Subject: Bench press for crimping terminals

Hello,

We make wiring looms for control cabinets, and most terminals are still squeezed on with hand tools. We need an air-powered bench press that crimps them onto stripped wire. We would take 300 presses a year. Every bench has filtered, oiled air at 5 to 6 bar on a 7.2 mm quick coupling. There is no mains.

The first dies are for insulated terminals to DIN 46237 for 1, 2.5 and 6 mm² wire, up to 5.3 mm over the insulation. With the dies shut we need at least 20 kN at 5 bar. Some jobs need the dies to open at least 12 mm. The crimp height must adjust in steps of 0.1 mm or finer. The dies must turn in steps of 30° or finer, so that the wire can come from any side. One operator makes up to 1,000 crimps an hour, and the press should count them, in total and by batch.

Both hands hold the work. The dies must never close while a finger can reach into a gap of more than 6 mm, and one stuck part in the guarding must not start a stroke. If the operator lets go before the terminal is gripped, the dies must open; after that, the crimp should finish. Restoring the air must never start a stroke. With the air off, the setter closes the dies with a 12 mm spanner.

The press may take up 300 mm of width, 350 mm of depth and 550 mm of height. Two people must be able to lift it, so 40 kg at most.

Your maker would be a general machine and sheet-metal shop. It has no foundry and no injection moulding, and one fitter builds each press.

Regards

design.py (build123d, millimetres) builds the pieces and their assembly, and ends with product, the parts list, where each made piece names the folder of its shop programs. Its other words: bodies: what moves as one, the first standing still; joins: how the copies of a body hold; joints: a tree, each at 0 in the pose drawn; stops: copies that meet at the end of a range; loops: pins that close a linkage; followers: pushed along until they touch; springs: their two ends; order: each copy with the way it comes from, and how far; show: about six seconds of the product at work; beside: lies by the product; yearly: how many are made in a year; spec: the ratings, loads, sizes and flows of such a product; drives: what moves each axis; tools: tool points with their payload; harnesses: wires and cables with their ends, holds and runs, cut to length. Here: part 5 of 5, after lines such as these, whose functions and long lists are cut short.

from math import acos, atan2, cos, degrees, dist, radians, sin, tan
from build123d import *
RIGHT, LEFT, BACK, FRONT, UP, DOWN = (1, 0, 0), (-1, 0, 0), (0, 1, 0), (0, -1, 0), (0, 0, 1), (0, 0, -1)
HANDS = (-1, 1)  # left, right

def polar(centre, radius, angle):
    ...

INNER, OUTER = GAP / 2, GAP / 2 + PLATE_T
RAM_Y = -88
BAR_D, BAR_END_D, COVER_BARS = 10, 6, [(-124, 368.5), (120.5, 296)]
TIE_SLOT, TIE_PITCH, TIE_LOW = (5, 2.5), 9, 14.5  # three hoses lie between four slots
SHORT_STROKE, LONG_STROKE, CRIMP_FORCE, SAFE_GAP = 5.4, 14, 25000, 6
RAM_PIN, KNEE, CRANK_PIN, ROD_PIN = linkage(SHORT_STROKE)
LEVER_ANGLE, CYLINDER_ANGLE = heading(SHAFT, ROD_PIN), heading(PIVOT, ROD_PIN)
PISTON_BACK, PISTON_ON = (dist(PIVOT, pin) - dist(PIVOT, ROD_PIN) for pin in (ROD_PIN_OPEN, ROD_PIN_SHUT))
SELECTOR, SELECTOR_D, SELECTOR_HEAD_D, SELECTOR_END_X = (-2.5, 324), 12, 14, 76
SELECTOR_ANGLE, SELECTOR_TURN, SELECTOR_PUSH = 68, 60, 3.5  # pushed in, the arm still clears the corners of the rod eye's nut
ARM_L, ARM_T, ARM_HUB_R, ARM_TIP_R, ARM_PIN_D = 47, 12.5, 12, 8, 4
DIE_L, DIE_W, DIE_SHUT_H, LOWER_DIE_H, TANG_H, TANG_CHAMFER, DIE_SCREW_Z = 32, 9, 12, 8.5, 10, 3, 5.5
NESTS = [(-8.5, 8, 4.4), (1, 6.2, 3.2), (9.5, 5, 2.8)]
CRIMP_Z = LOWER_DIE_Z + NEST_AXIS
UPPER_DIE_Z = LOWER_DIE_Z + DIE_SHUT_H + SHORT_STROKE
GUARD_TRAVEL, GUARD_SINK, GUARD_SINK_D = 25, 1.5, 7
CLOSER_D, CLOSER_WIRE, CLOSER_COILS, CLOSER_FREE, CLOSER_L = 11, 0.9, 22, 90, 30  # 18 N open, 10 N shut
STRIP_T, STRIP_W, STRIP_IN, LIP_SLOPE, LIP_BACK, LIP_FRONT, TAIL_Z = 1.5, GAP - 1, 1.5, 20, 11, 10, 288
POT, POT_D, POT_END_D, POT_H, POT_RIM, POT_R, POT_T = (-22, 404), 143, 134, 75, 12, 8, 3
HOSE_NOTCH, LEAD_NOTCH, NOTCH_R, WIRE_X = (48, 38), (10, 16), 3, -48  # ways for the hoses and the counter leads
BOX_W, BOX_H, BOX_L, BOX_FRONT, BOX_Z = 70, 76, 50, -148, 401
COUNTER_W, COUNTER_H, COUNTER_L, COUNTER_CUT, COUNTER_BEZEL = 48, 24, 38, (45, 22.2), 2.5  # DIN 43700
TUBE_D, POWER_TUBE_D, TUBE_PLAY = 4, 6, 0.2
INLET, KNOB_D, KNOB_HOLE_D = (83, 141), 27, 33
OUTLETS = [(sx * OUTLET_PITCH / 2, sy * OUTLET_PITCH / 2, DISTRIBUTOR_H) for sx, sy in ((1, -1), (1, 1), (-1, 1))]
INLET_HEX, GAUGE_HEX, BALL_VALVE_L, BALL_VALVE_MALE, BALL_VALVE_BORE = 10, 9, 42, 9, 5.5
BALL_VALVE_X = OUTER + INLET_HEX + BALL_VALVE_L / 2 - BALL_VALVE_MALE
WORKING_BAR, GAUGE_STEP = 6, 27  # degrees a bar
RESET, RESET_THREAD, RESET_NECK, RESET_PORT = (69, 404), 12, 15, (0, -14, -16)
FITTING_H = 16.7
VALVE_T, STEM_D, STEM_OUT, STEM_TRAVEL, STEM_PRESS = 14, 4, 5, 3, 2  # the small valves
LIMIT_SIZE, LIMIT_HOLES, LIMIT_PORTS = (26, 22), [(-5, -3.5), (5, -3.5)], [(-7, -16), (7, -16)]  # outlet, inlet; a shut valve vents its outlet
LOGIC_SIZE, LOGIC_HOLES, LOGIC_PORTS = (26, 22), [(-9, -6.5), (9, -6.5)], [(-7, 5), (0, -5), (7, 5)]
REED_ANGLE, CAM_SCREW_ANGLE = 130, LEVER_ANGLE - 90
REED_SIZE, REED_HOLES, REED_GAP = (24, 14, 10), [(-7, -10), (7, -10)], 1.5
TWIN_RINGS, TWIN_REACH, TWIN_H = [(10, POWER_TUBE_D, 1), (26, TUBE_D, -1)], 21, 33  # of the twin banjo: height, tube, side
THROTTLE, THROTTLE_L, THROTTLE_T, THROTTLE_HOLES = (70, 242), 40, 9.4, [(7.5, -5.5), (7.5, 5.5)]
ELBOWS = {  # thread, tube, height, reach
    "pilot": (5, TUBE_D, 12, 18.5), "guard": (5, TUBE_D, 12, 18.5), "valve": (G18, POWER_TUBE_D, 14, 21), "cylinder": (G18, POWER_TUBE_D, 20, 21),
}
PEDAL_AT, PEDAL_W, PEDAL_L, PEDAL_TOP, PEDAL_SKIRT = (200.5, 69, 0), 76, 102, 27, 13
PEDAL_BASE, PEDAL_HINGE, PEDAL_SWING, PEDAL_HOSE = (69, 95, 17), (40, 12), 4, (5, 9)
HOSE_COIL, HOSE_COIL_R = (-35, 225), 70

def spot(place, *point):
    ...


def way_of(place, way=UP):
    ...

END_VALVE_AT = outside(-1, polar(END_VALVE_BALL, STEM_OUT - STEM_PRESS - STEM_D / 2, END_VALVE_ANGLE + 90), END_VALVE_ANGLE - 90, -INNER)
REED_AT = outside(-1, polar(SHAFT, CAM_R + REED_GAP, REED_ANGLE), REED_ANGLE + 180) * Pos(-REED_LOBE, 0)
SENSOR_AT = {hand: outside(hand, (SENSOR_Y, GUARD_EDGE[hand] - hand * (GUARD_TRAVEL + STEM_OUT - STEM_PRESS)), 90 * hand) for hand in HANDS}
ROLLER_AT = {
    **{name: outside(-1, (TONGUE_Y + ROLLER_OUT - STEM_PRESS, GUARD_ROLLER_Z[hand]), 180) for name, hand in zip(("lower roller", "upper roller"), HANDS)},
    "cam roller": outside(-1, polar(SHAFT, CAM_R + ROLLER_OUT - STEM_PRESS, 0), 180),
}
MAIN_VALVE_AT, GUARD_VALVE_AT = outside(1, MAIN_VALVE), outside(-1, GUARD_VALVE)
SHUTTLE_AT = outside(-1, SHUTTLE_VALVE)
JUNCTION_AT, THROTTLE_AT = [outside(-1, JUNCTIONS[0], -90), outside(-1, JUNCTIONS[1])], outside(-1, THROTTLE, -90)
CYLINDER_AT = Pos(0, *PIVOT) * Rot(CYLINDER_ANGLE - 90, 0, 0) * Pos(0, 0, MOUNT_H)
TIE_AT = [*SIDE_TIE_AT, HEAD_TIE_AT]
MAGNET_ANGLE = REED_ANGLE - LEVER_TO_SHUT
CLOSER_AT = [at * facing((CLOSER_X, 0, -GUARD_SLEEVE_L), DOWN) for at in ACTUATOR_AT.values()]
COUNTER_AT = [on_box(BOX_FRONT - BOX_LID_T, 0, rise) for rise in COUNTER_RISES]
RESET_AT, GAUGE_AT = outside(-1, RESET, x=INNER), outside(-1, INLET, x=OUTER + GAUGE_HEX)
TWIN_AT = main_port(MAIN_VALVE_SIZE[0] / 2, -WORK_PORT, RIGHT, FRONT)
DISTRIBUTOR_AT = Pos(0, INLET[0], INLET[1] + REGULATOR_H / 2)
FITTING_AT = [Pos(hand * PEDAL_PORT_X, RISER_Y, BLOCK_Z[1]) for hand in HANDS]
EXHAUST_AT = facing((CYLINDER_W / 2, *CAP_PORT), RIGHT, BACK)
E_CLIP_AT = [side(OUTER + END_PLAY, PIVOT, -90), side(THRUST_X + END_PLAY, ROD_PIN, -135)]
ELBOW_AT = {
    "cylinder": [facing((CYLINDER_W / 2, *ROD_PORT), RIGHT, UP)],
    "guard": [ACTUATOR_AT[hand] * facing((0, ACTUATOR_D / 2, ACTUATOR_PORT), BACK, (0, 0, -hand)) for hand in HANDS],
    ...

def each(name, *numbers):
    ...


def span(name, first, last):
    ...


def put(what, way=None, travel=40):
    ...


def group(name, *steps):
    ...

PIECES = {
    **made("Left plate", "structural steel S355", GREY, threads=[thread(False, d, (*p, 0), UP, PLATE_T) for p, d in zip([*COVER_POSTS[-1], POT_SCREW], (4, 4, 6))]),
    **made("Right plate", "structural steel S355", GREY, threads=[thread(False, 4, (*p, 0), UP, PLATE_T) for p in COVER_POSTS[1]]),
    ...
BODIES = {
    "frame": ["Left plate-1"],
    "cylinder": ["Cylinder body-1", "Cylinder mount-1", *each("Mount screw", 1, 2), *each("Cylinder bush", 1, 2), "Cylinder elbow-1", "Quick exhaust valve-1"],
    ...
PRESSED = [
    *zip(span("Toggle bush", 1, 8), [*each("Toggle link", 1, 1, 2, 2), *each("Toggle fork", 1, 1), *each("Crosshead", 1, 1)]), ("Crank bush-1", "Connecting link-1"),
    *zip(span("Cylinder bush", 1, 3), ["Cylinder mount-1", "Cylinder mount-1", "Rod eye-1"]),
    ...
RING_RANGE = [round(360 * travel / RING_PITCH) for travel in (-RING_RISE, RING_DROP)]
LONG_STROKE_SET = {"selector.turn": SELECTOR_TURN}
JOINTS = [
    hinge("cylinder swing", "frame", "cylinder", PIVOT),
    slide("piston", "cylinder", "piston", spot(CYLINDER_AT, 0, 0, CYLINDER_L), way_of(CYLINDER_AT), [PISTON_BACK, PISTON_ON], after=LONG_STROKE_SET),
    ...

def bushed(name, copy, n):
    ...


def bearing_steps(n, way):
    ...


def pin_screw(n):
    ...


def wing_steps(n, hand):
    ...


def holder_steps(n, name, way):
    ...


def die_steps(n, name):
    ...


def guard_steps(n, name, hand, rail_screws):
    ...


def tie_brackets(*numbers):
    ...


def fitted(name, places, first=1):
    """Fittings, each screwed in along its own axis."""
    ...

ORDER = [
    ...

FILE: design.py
    group(
        "ram unit", put("Guide block-1"), put("Ram bush-1", DOWN), put("Ram bush-2", UP), put(each("Guide dowel", 1, 2), LEFT), put(each("Guide dowel", 3, 4), RIGHT),
        put("Ram-1", UP, 120), put("Ram key pin-1", BACK), put("Key pin screw-1", BACK),
        put("Ram wiper-1", DOWN), put("Wiper plate-1", DOWN), put(span("Wiper screw", 1, 4), DOWN),
        *holder_steps(2, "Upper", DOWN), put("Adjusting ring-1", UP),
    ),
    group("connecting link", put("Connecting link-1"), put("Crank bush-1", RIGHT)),
    bushed("link 1", "Toggle link-1", 1), bushed("link 2", "Toggle link-2", 2), bushed("fork", "Toggle fork-1", 3), bushed("crosshead", "Crosshead-1", 4),
    group(
        "drive", put("Main shaft-1"), put(each("Shaft key", 1, 2), (0, *polar((0, 0), 1, LEVER_ANGLE))), put("Lever cheek-1", LEFT, 60), put("Lever pin-1", RIGHT, 80),
        put("@connecting link", RIGHT, 70), put("Lever cheek-2", RIGHT, 60), put("Thrust washer-1", LEFT), put("Thrust washer-2", RIGHT),
        put("@fork", FRONT), put("Toggle pin-1", RIGHT, 80), pin_screw(1),
        put("@crosshead", DOWN), put("Toggle pin-2", RIGHT, 80), pin_screw(2), put("@ram unit", DOWN, 20), put("Ring screw-1", LEFT, 20), put("Ring screw-2", RIGHT, 20),
    ),
    put("@link 1", RIGHT, 70), put("Top sleeve-1", RIGHT, 60), put("@drive", RIGHT, 100), put("@link 2", RIGHT), put(each("Block screw", 2, 3), LEFT),
    group("bridge", put("Guide bridge-1"), put(each("Bridge dowel", 1, 2), LEFT), put(each("Bridge dowel", 3, 4), RIGHT)), put("@bridge", RIGHT, 80),
    put([*each("Spacer", 1, 2), "Nose stub-1", *each("Cover bar", 1, 2)], RIGHT, 80), put(["Stub screw-1", *each("Spacer screw", 1, 2)], LEFT),
    group("pedal block", put("Pedal block-1"), *fitted("Straight fitting", FITTING_AT)), put("@pedal block", RIGHT, 80), put("Pedal block screw-1", LEFT),
    group("regulator", put(["Regulator-1", "Regulator knob-1"]), put("Distributor-1", UP)), put("@regulator", RIGHT, 80), put("Gauge nipple-1", LEFT),
    put(["Reset valve-1", "Reset button-1"], RIGHT, 100), put("Reset nut-1", LEFT), put("Pilot elbow-2", RIGHT),
    group(
        "right side", put("Right plate-1"), *bearing_steps(2, LEFT), put([*each("Index pin", 1, 2), *each("Selector stop", 1, 2)], LEFT), *wing_steps(2, 1), *tie_brackets(3, 4, 5, 6, 7),
        put("Selector shaft-1", RIGHT, 90), put("Stroke stop-1", LEFT, 80), put("Selector pin-1", (0, *polar((0, 0), 1, SELECTOR_ANGLE - 90))), put("Selector spring-1", LEFT, 70),
        put(["End valve-1", "End valve stem-1"], LEFT), put(each("End valve screw", 1, 2), RIGHT),
    ),
    put("@right side", RIGHT, 100), put([*span("Block screw", 4, 6), *each("Spacer screw", 3, 4), "Pedal block screw-2", "Inlet nipple-1"], RIGHT),
    put("Crosshead gib-1", UP, 120), put(each("Gib screw", 1, 2), FRONT),
    group("mount", put("Cylinder mount-1"), put("Cylinder bush-1", LEFT), put("Cylinder bush-2", RIGHT)),
    group(
        "cylinder", put(["Cylinder body-1", "Piston rod-1"]), put("@mount", way_of(CYLINDER_AT, DOWN)), put(each("Mount screw", 1, 2), way_of(CYLINDER_AT, DOWN)),
        group("eye", put("Rod eye-1"), put("Cylinder bush-3", RIGHT), put("Eye nut-1", way_of(CYLINDER_AT, DOWN))), put("@eye", way_of(CYLINDER_AT)),
    ),
    put("@cylinder", way_of(CYLINDER_AT, DOWN), 360), put(["Pivot pin-1", "Rod pin-1"], LEFT, 80), *(put(f"E-clip-{n}", way_of(at, LEFT)) for n, at in enumerate(E_CLIP_AT, 1)),
    put(["Shut-off valve-1", "Shut-off handle-1"], RIGHT), put("Air plug-1", RIGHT), put(["Gauge stem-1", "Gauge case-1", "Gauge dial-1", "Gauge pointer-1"], LEFT),
    group("cam", put("Switch cam-1"), put("Magnet-1", (0, *polar((0, 0), 1, MAGNET_ANGLE)))), put("@cam", LEFT), put("Cam screw-1", (0, *polar((0, 0), 1, CAM_SCREW_ANGLE)), 22),
    *die_steps(1, "Lower"), *die_steps(2, "Upper"),
    *guard_steps(1, "Lower", -1, each("Rail screw", 1, 2)), *guard_steps(2, "Upper", 1, span("Rail screw", 3, 5)),
    *fitted("Guard elbow", ELBOW_AT["guard"]), put(["Cylinder elbow-1", "Quick exhaust valve-1"], RIGHT),
    group(
        "main valve", put("Main valve-1"), put(each("Silencer", 1, 2), FRONT), *fitted("Valve elbow", ELBOW_AT["valve"]), *fitted("Twin banjo", [TWIN_AT]),
        *fitted("Pilot elbow", ELBOW_AT["pilot"][:1]),
    ),
    put("@main valve", RIGHT), put(each("Main valve screw", 1, 2), RIGHT),
    put(["Interlock valve-2", "Interlock stem-2"], RIGHT), put(span("Valve screw", 17, 18), RIGHT),
    put(["Interlock valve-1", "Interlock stem-1"], LEFT),
    *(put([f"Roller valve-{n}", f"Roller stem-{n}"], LEFT) for n in (1, 2, 3)),
    put(["Shuttle valve-1", "Guard valve-1", "Guard throttle-1", *each("Junction", 1, 2), "Reed switch-1"], LEFT),
    put([*span("Valve screw", 1, 16), *each("Throttle screw", 1, 2), *each("Rim screw", 1, 2), *each("Reed screw", 1, 2)], LEFT),
    put([*each("Cover post", 1, 2), "Round cover post-1"], LEFT), put(each("Cover post", 3, 4), RIGHT),
    group(
        "counters", put("Counter front-1"), *(put([f"Counter-{n}", f"Counter display-{n}", f"Counter key-{n}"], FRONT, 50) for n in (1, 2)),
        put(each("Counter clip", 1, 2), BACK, 50),
    ),
    put("@counters", FRONT, 50), put(span("Front lid screw", 1, 4), FRONT),
    {"put": ["Head cover-1"], "turn": {"at": (0, *COVER_BARS[0]), "axis": RIGHT, "angle": 35}, "path": [(0, -25, -8), (0, 0, 160)]}, put("Panel screw-1", (0, *polar((0, 0), 1, -90 - LIP_SLOPE)), 15),
    put("Rear panel-1", BACK), put(each("Panel screw", 2, 3), BACK), *fitted("Pilot elbow", ELBOW_AT["pilot"][2:], 3),
    put("Left cover-1", LEFT, 90), put(span("Cover screw", 1, 5), LEFT), put("Right cover-1", RIGHT, 90), put(span("Cover screw", 6, 10), RIGHT),
    put("Round cover-1", LEFT, 90), put(["Round cover screw-1", "Legend plate-1"], LEFT),
    put(["Pedal base-1", "Pedal tread-1"], UP), put("Setting spacer-1", UP),
]


def port(copy, place, point, way=UP):
    return {"on": copy, "by": "fitting", "at": spot(place, *point), "out": way_of(place, way)}


def ports(copy, place, points):
    return [port(copy, place, (*point, VALVE_T + 1)) for point in points]


def elbows(name, kind, places=None):
    _, _, height, reach = ELBOWS[kind]
    return [port(f"{name}-{n}", place, (reach, 0, height), RIGHT) for n, place in enumerate(places or ELBOW_AT[kind], 1)]


def tie(n, berth, d=TUBE_D):
    """A cable tie on a bracket; the berths count from 0 at the plate."""
    place = TIE_AT[n - 1]
    return {"tie": f"Tie bracket-{n}", "at": spot(place, -d / 2, 0, TIE_LOW + berth * TIE_PITCH), "along": way_of(place, BACK)}


def tube(colour, start, end, d=TUBE_D):
    return {"kind": f"{colour} PU hose", "d": d, "from": start, "to": end}


def hose(name, colour, start, end, *way, d=TUBE_D, **holds):
    """Its way lists free lengths, the points that it is led through, and its holds."""
    return {"name": name, "after": "Reed screw-2", "ends": {"a": start, "b": end}, "holds": holds, "runs": [["a", *way, "b"]], "cables": [tube(colour, "a", "b", d)]}


def spare_coil():
    """Two turns of twin hose behind the press, which let the pedal reach down from a bench."""
    return [(*polar(HOSE_COIL, HOSE_COIL_R, 90 + angle), 5 + angle / 40) for angle in range(0, 811, 45)]


def terminals(n):
    return {"on": f"Counter-{n}", "by": "screw", "at": spot(COUNTER_AT[n - 1], -8, 0, -COUNTER_L), "out": BACK, "row": UP, "pitch": 3.5}


FEED = [port("Distributor-1", DISTRIBUTOR_AT, outlet) for outlet in OUTLETS]
BLOCK = [port(f"Straight fitting-{n}", place, (0, 0, FITTING_H)) for n, place in enumerate(FITTING_AT, 1)]
PEDAL = [port("Pedal base-1", Pos(*PEDAL_AT), (hand * PEDAL_HOSE[0], PEDAL_BASE[1] / 2, PEDAL_HOSE[1]), BACK) for hand in HANDS]
MAIN, PILOT, GUARD_PORT = elbows("Valve elbow", "valve"), elbows("Pilot elbow", "pilot"), elbows("Guard elbow", "guard")
CHAMBER = [*elbows("Quick exhaust valve", "cylinder", [EXHAUST_AT]), *elbows("Cylinder elbow", "cylinder")]
CLOSING = [port("Twin banjo-1", TWIN_AT, (hand * TWIN_REACH, 0, height), (hand, 0, 0)) for height, _, hand in TWIN_RINGS]
THROTTLED = [port("Guard throttle-1", THROTTLE_AT, (0, hand * THROTTLE_L / 2, THROTTLE_T / 2), (0, hand, 0)) for hand in HANDS]
STROKE_END = ports("End valve-1", END_VALVE_AT, LIMIT_PORTS)
LOWER_LOCK, UPPER_LOCK = (ports(f"Interlock valve-{n}", place, LIMIT_PORTS) for n, place in enumerate(SENSOR_AT.values(), 1))
SIGNAL_TEE, GUARD_TEE = (ports(f"Junction-{n}", place, LOGIC_PORTS) for n, place in enumerate(JUNCTION_AT, 1))
LOWER_ROLLER, UPPER_ROLLER, CAM_ROLLER = (ports(f"Roller valve-{n}", place, LIMIT_PORTS) for n, place in enumerate(ROLLER_AT.values(), 1))
HOLD = ports("Shuttle valve-1", SHUTTLE_AT, LOGIC_PORTS)
GUARD_AIR = ports("Guard valve-1", GUARD_VALVE_AT, LOGIC_PORTS)

# Air, 5 to 6 bar, filtered and oiled at the shop's outlet: plug, venting shut-off valve, regulator, distributor; from there to the main, foot and guard valves.
# The main valve closes the dies only while its pilot has air; its spring opens them, so restoring the air never starts a stroke.
# Start: the pedal's signal passes a shuttle valve. On both strokes it vents the guard cylinders, and reaches the pilot only through four valves in series.
# Each guard works two of them: shut, it presses an interlock valve open; as it opens, its ramp forces a roller valve shut. Either vents the pilot, and the dies open.
# Hold: until the dies take hold of the terminal, the cam keeps its roller valve shut, and releasing the pedal opens them. From there the closing air, led through
# reset, end and roller valve, stands in for the pedal until the lever presses the end valve with the dies shut. Releasing the pedal then opens them.
# Return: the chamber blows off at its quick exhaust valve, so the closing line and the hold stay empty, and no stroke repeats itself.
# Reset: the button cuts and vents the hold, and the air lifts the ram off a stalled crimp.
# Guards: air opens them through a throttle; springs shut them against the exhaust throttles of their cylinders, set to 150 mm/s.
# For setting, with the press vented, the setting spacer props them apart.
# Current: each counter has its own 3.6 V cell; the reed switch closes both inputs, under 1 mA.
HARNESSES = [
    hose(
        "Main air", "blue", MAIN[0], FEED[0], 66, "outer", 120, (64, 50, 292), (48, 66, 297), (31, 73, 295), "inner", 76,
        d=POWER_TUBE_D, outer=tie(4, 2, POWER_TUBE_D), inner=tie(3, 0, POWER_TUBE_D),
    ),
    hose("Closing air", "blue", CLOSING[0], CHAMBER[0], 65, (45, 46, 127), d=POWER_TUBE_D),
    hose("Opening air", "black", MAIN[1], CHAMBER[1], 150, (45, 56, 280), (45, 33, 309), d=POWER_TUBE_D),
    hose(
        "Hold air", "black", port("Reset valve-1", RESET_AT, RESET_PORT, FRONT), CLOSING[1], 61, "inner", 108, (-2, 72, 310), (31, 70, 307), (52, 72, 297),
        "outer", 80, inner=tie(9, 0), outer=tie(5, 1),
    ),
    hose("Reset line", "blue", STROKE_END[1], PILOT[1], 71, (-6, 9, 459), (-10, 22, 461), (-3, 36, 457), "head", 30, head=tie(10, 2)),
    hose("Hold signal", "blue", STROKE_END[0], CAM_ROLLER[1], 162, (-31, -7, 453), (-60, -2, 448), (-73, 10, 424), (-73, 17, 400)),
    hose("Crimp signal", "blue", CAM_ROLLER[0], HOLD[0], 84, (-69, 2, 406), (-70, -17, 429)),
    hose("Pedal feed", "blue", FEED[2], BLOCK[1], 145, (5, 101, 214), (19, 114, 190)),
    hose(
        "Pedal signal", "black", BLOCK[0], HOLD[2], 115, "lower", 113, (-7, 98, 280), "upper", 133, (1, 75, 364), (2, 78, 405),
        "head", 150, (-12, 34, 460), (-18, 8, 463), (-31, -6, 461), (-62, -14, 458), (-72, -28, 449), lower=tie(8, 0), upper=tie(9, 1), head=tie(10, 1),
    ),
    hose("Stroke signal", "blue", HOLD[1], SIGNAL_TEE[1], 125, (-71, -30, 410), (-70, -18, 360), "tie", 98, (-70, 0, 301), (-73, 32, 284), tie=tie(1, 2)),
    hose("Guard signal", "black", SIGNAL_TEE[2], GUARD_AIR[2], 117, (-69, 47, 240), (-69, 36, 192)),
    hose("Lower roller line", "black", SIGNAL_TEE[0], LOWER_ROLLER[1], 72, (-69, 27, 240), "tie", 106, (-71, 18, 150), (-70, 15, 122), tie=tie(2, 2)),
    hose("Lower interlock line", "black", LOWER_ROLLER[0], LOWER_LOCK[1], 76, (-71, -4, 144)),
    hose("Upper roller line", "black", LOWER_LOCK[0], UPPER_ROLLER[1], 112, (-71, -22, 180), (-70, 0, 221)),
    hose(
        "Upper interlock line", "black", UPPER_ROLLER[0], UPPER_LOCK[1], 190, (-70, -6, 268), (-55, -20, 285), (-31, -22, 287), (31, -22, 287), (53, -22, 284),
        "tie", 90, (68, -23, 216), tie=tie(6, 1),
    ),
    hose("Start signal", "black", UPPER_LOCK[0], PILOT[0], 102, (70, -21, 179), (71, -2, 146)),
    hose("Guard feed", "blue", FEED[1], THROTTLED[0], 77, "tie", 110, (-8, 78, 296), (-26, 72, 305), (-39, 70, 297), tie=tie(3, 1)),
    hose("Guard valve air", "blue", THROTTLED[1], GUARD_AIR[0], 85, (-50, 68, 198), (-68, 54, 182)),
    hose("Guard air", "blue", GUARD_AIR[1], GUARD_TEE[0], 75, (-72, 42, 141)),
    hose("Lower guard air", "black", GUARD_PORT[0], GUARD_TEE[2], 121, (-54, -20, 189), (-56, -3, 178), (-59, 14, 158), (-68, 26, 133)),
    hose(
        "Upper guard air", "black", GUARD_TEE[1], GUARD_PORT[1], 190, (-70, 54, 100), (-52, 71, 93), (-31, 72, 92), (31, 72, 92), (48, 62, 94),
        "tie", 81, (52, -10, 97), tie=tie(7, 0),
    ),
    {
        "name": "Pedal twin hose", "after": "Pedal base-1",
        "ends": {"pedal air": PEDAL[0], "pedal signal": PEDAL[1], "air": PILOT[3], "signal": PILOT[2]},
        "holds": {"near": {"at": (192, 160, 6), "along": (-1, 2, 0)}, "far": {"at": (-62, 152, 38), "along": (2, -1, 1)}},
        "runs": [
            ["pedal air", 45, "near"], ["pedal signal", 46, "near"],
            {"via": ["near", 1400, (160, 205, 5), (95, 255, 5), *spare_coil(), "far"], "cover": "bonded"},
            ["far", 80, "air"], ["far", 50, "signal"],
        ],
        "cables": [tube("black", "pedal signal", "signal"), tube("blue", "pedal air", "air")],
    },
    {
        "name": "Counter leads", "after": "Reed screw-2",
        "ends": {
            "reed": {"on": "Reed switch-1", "by": "lead", "at": spot(REED_AT, -REED_SIZE[0] / 2, -4, REED_SIZE[2] / 2), "out": way_of(REED_AT, LEFT), "row": RIGHT, "pitch": 1.5},
            "total": terminals(1), "batch": terminals(2),
        },
        "holds": {"fork": {"at": (WIRE_X - 12, -104, BOX_Z + 2), "along": LEFT}},
        "runs": [["reed", 50, (WIRE_X, -85, POT[1]), (WIRE_X, -97, POT[1]), "fork"], ["fork", 75, "total"], ["fork", 75, "batch"]],
        "wires": [
            [net, f"{start}.{pin}", f"{end}.{pin}", f"AWG26 {colour}", 0.001]
            for net, pin, colour in (("COUNT", 1, "brown"), ("GND", 2, "blue")) for start, end in (("reed", "total"), ("total", "batch"))
        ],
    },
]

GUARDS_SHUT, GUARDS_OPEN = ({"lower guard": at, "upper guard": at} for at in (GUARD_TRAVEL, 0))

product = {
    "name": "Pneumatic bench crimping press, 25 kN",
    "yearly": 300,
    "pieces": PIECES,
    "bodies": BODIES,
    "joins": [
        *([*pair, "press"] for pair in PRESSED), *([f"Counter clip-{n}", f"Counter-{n}", "clamp"] for n in (1, 2)),
        *([f"Guard sleeve-{n}", f"Guard bracket-{n}", "glue"] for n in (1, 2)),  # retaining compound
        ["Legend plate-1", "Left plate-1", "glue"],
    ],
    "joints": JOINTS,
    "loops": [
        {"between": ["piston", "lever"], "at": (0, *ROD_PIN), "axis": RIGHT},
        {"between": ["connecting link", "upper links"], "at": (0, *KNEE), "axis": RIGHT},
        {"between": ["fork", "crosshead"], "at": (0, *RAM_PIN), "axis": RIGHT},
    ],
    "stops": [
        {"joint": "piston", "at": PISTON_ON, "between": ["Lever cheek-1", "Stop pin-1"]},
        *({"joint": name, "at": at, "between": [f"Guard rod-{n}", f"Guard cylinder-{n}"]} for n, name in enumerate(GUARDS_SHUT, 1) for at in (0, GUARD_TRAVEL)),
        {"joint": "selector.slide", "at": 0, "between": ["Stroke stop-1", "Right plate-1"]},
        {"joint": "selector.slide", "at": -SELECTOR_PUSH, "between": ["Selector shaft-1", "Right plate-1"]},
        {"joint": "selector.turn", "at": 0, "between": ["Stroke stop-1", "Selector stop-1"]},
        {"joint": "selector.turn", "at": SELECTOR_TURN, "between": ["Stroke stop-1", "Selector stop-2"]},
        {"joint": "crimp height", "at": RING_RANGE[0], "between": ["Adjusting ring-1", "Ram-1"]},
    ],
    "followers": [
        {"joint": "end valve", "between": ["End valve stem-1", "Lever cheek-2"], "toward": -1},
        {"joint": "lower interlock", "between": ["Interlock stem-1", "Lower guard-1"], "toward": -1},
        {"joint": "upper interlock", "between": ["Interlock stem-2", "Upper guard-1"], "toward": -1},
        {"joint": "lower roller", "between": ["Roller stem-1", "Lower guard-1"], "toward": -1},
        {"joint": "upper roller", "between": ["Roller stem-2", "Upper guard-1"], "toward": -1},
        {"joint": "cam roller", "between": ["Roller stem-3", "Switch cam-1"], "toward": -1},
        {"joint": "lower detent", "between": ["Detent ball-1", "Lower holder-1"], "toward": -1},
        {"joint": "upper detent", "between": ["Detent ball-2", "Upper holder-1"], "toward": -1},
    ],
    "springs": [
        {"copy": "Selector spring-1", "from": ["frame", (-INNER, *SELECTOR)], "to": ["selector", (INNER - ARM_T, *SELECTOR)]},
        {"copy": "Guard spring-1", "from": ["frame", spot(CLOSER_AT[0])], "to": ["lower guard", spot(CLOSER_AT[0], 0, 0, CLOSER_L)]},
        {"copy": "Guard spring-2", "from": ["frame", spot(CLOSER_AT[1])], "to": ["upper guard", spot(CLOSER_AT[1], 0, 0, CLOSER_L)]},
    ],
    "drives": [
        {"joint": "piston", "by": ["Cylinder body-1", "Piston rod-1"], "rated": 1560, "peak": 1870, "speed": 200, "brake": False},  # at 5 and 6 bar
        {"joint": "lower guard", "by": ["Guard cylinder-1", "Guard rod-1"], "rated": 33, "peak": 41, "speed": 150, "brake": False},
        {"joint": "upper guard", "by": ["Guard cylinder-2", "Guard rod-2"], "rated": 33, "peak": 41, "speed": 150, "brake": False},
    ],
    "tools": [{"on": "Upper adapter-1", "at": (0, RAM_Y, UPPER_DIE_Z), "payload_kg": 0.2}],
    "beside": ["Pedal base-1", "Setting spacer-1"],
    "order": ORDER,
    "harnesses": HARNESSES,
    "show": [
        {"move": {"pedal": PEDAL_SWING, **GUARDS_SHUT}, "seconds": 0.8},  # a short stroke, behind the guards
        {"move": {"piston": PISTON_ON}, "seconds": 0.7},
        {"move": {"selector.slide": -SELECTOR_PUSH}, "seconds": 0.2},  # changed to the long stroke; a setter first vents the press and shuts the dies by spanner
        {"move": LONG_STROKE_SET, "seconds": 0.3},
        {"move": {"selector.slide": 0, "pedal": 0}, "seconds": 0.2},
        {"move": {"piston": PISTON_BACK, **GUARDS_OPEN}, "seconds": 1},
        {"move": {"pedal": PEDAL_SWING, **GUARDS_SHUT}, "seconds": 0.8},  # a long stroke, behind the guards
        {"move": {"piston": PISTON_ON}, "seconds": 1},
        {"move": {"pedal": 0}, "seconds": 0.3},
        {"move": {"piston": PISTON_BACK, **GUARDS_OPEN}, "seconds": 1},
        {"move": {"lower holder": 90, "upper holder": 90}, "seconds": 0.8},
    ],
    "spec": {
        "grams": 30000,  # it holds no oil
        "size": [None, None, 480],
        "mates": [["Shut-off valve-1", "G1/4 port", (BALL_VALVE_X + BALL_VALVE_L / 2, *INLET), RIGHT], *([end["on"], "push-in 4", end["at"], end["out"]] for end in PILOT[2:])],
        "work": [{"drive": "piston", "by": "fluid", "out": "ram", "travel": LONG_STROKE, "newtons": CRIMP_FORCE, "rated": 1870}],  # 25 kN in the last 0.15 mm only, 15 kN at 1 mm
        "loads": [
            {"on": "Lower die-1", "newtons": CRIMP_FORCE, "way": DOWN, "at": (0, RAM_Y, CRIMP_Z - NESTS[1][2] / 2)},
            {"on": "Upper die-1", "newtons": CRIMP_FORCE, "way": UP, "at": (0, RAM_Y, UPPER_DIE_Z - DIE_SHUT_H / 2)},
            {"in": "Pedal block-1", "bar": WORKING_BAR},
        ],
        "flows": [
            {
                "of": "air", "bar": WORKING_BAR, "in": (BALL_VALVE_X + BALL_VALVE_L, *INLET), "out": spot(DISTRIBUTOR_AT * Pos(0, 0, -3), *OUTLETS[0]),
                "open": {"shut-off": 0}, "shut": {"shut-off": 90}, "bore": 3.5,
            },
            *({"of": "air", "bar": WORKING_BAR, "in": spot(a, 0, 0, 10), "out": spot(b, 0, 0, 10), "bore": 2} for a, b in zip(FITTING_AT, ELBOW_AT["pilot"][2:])),
        ],
    },
}
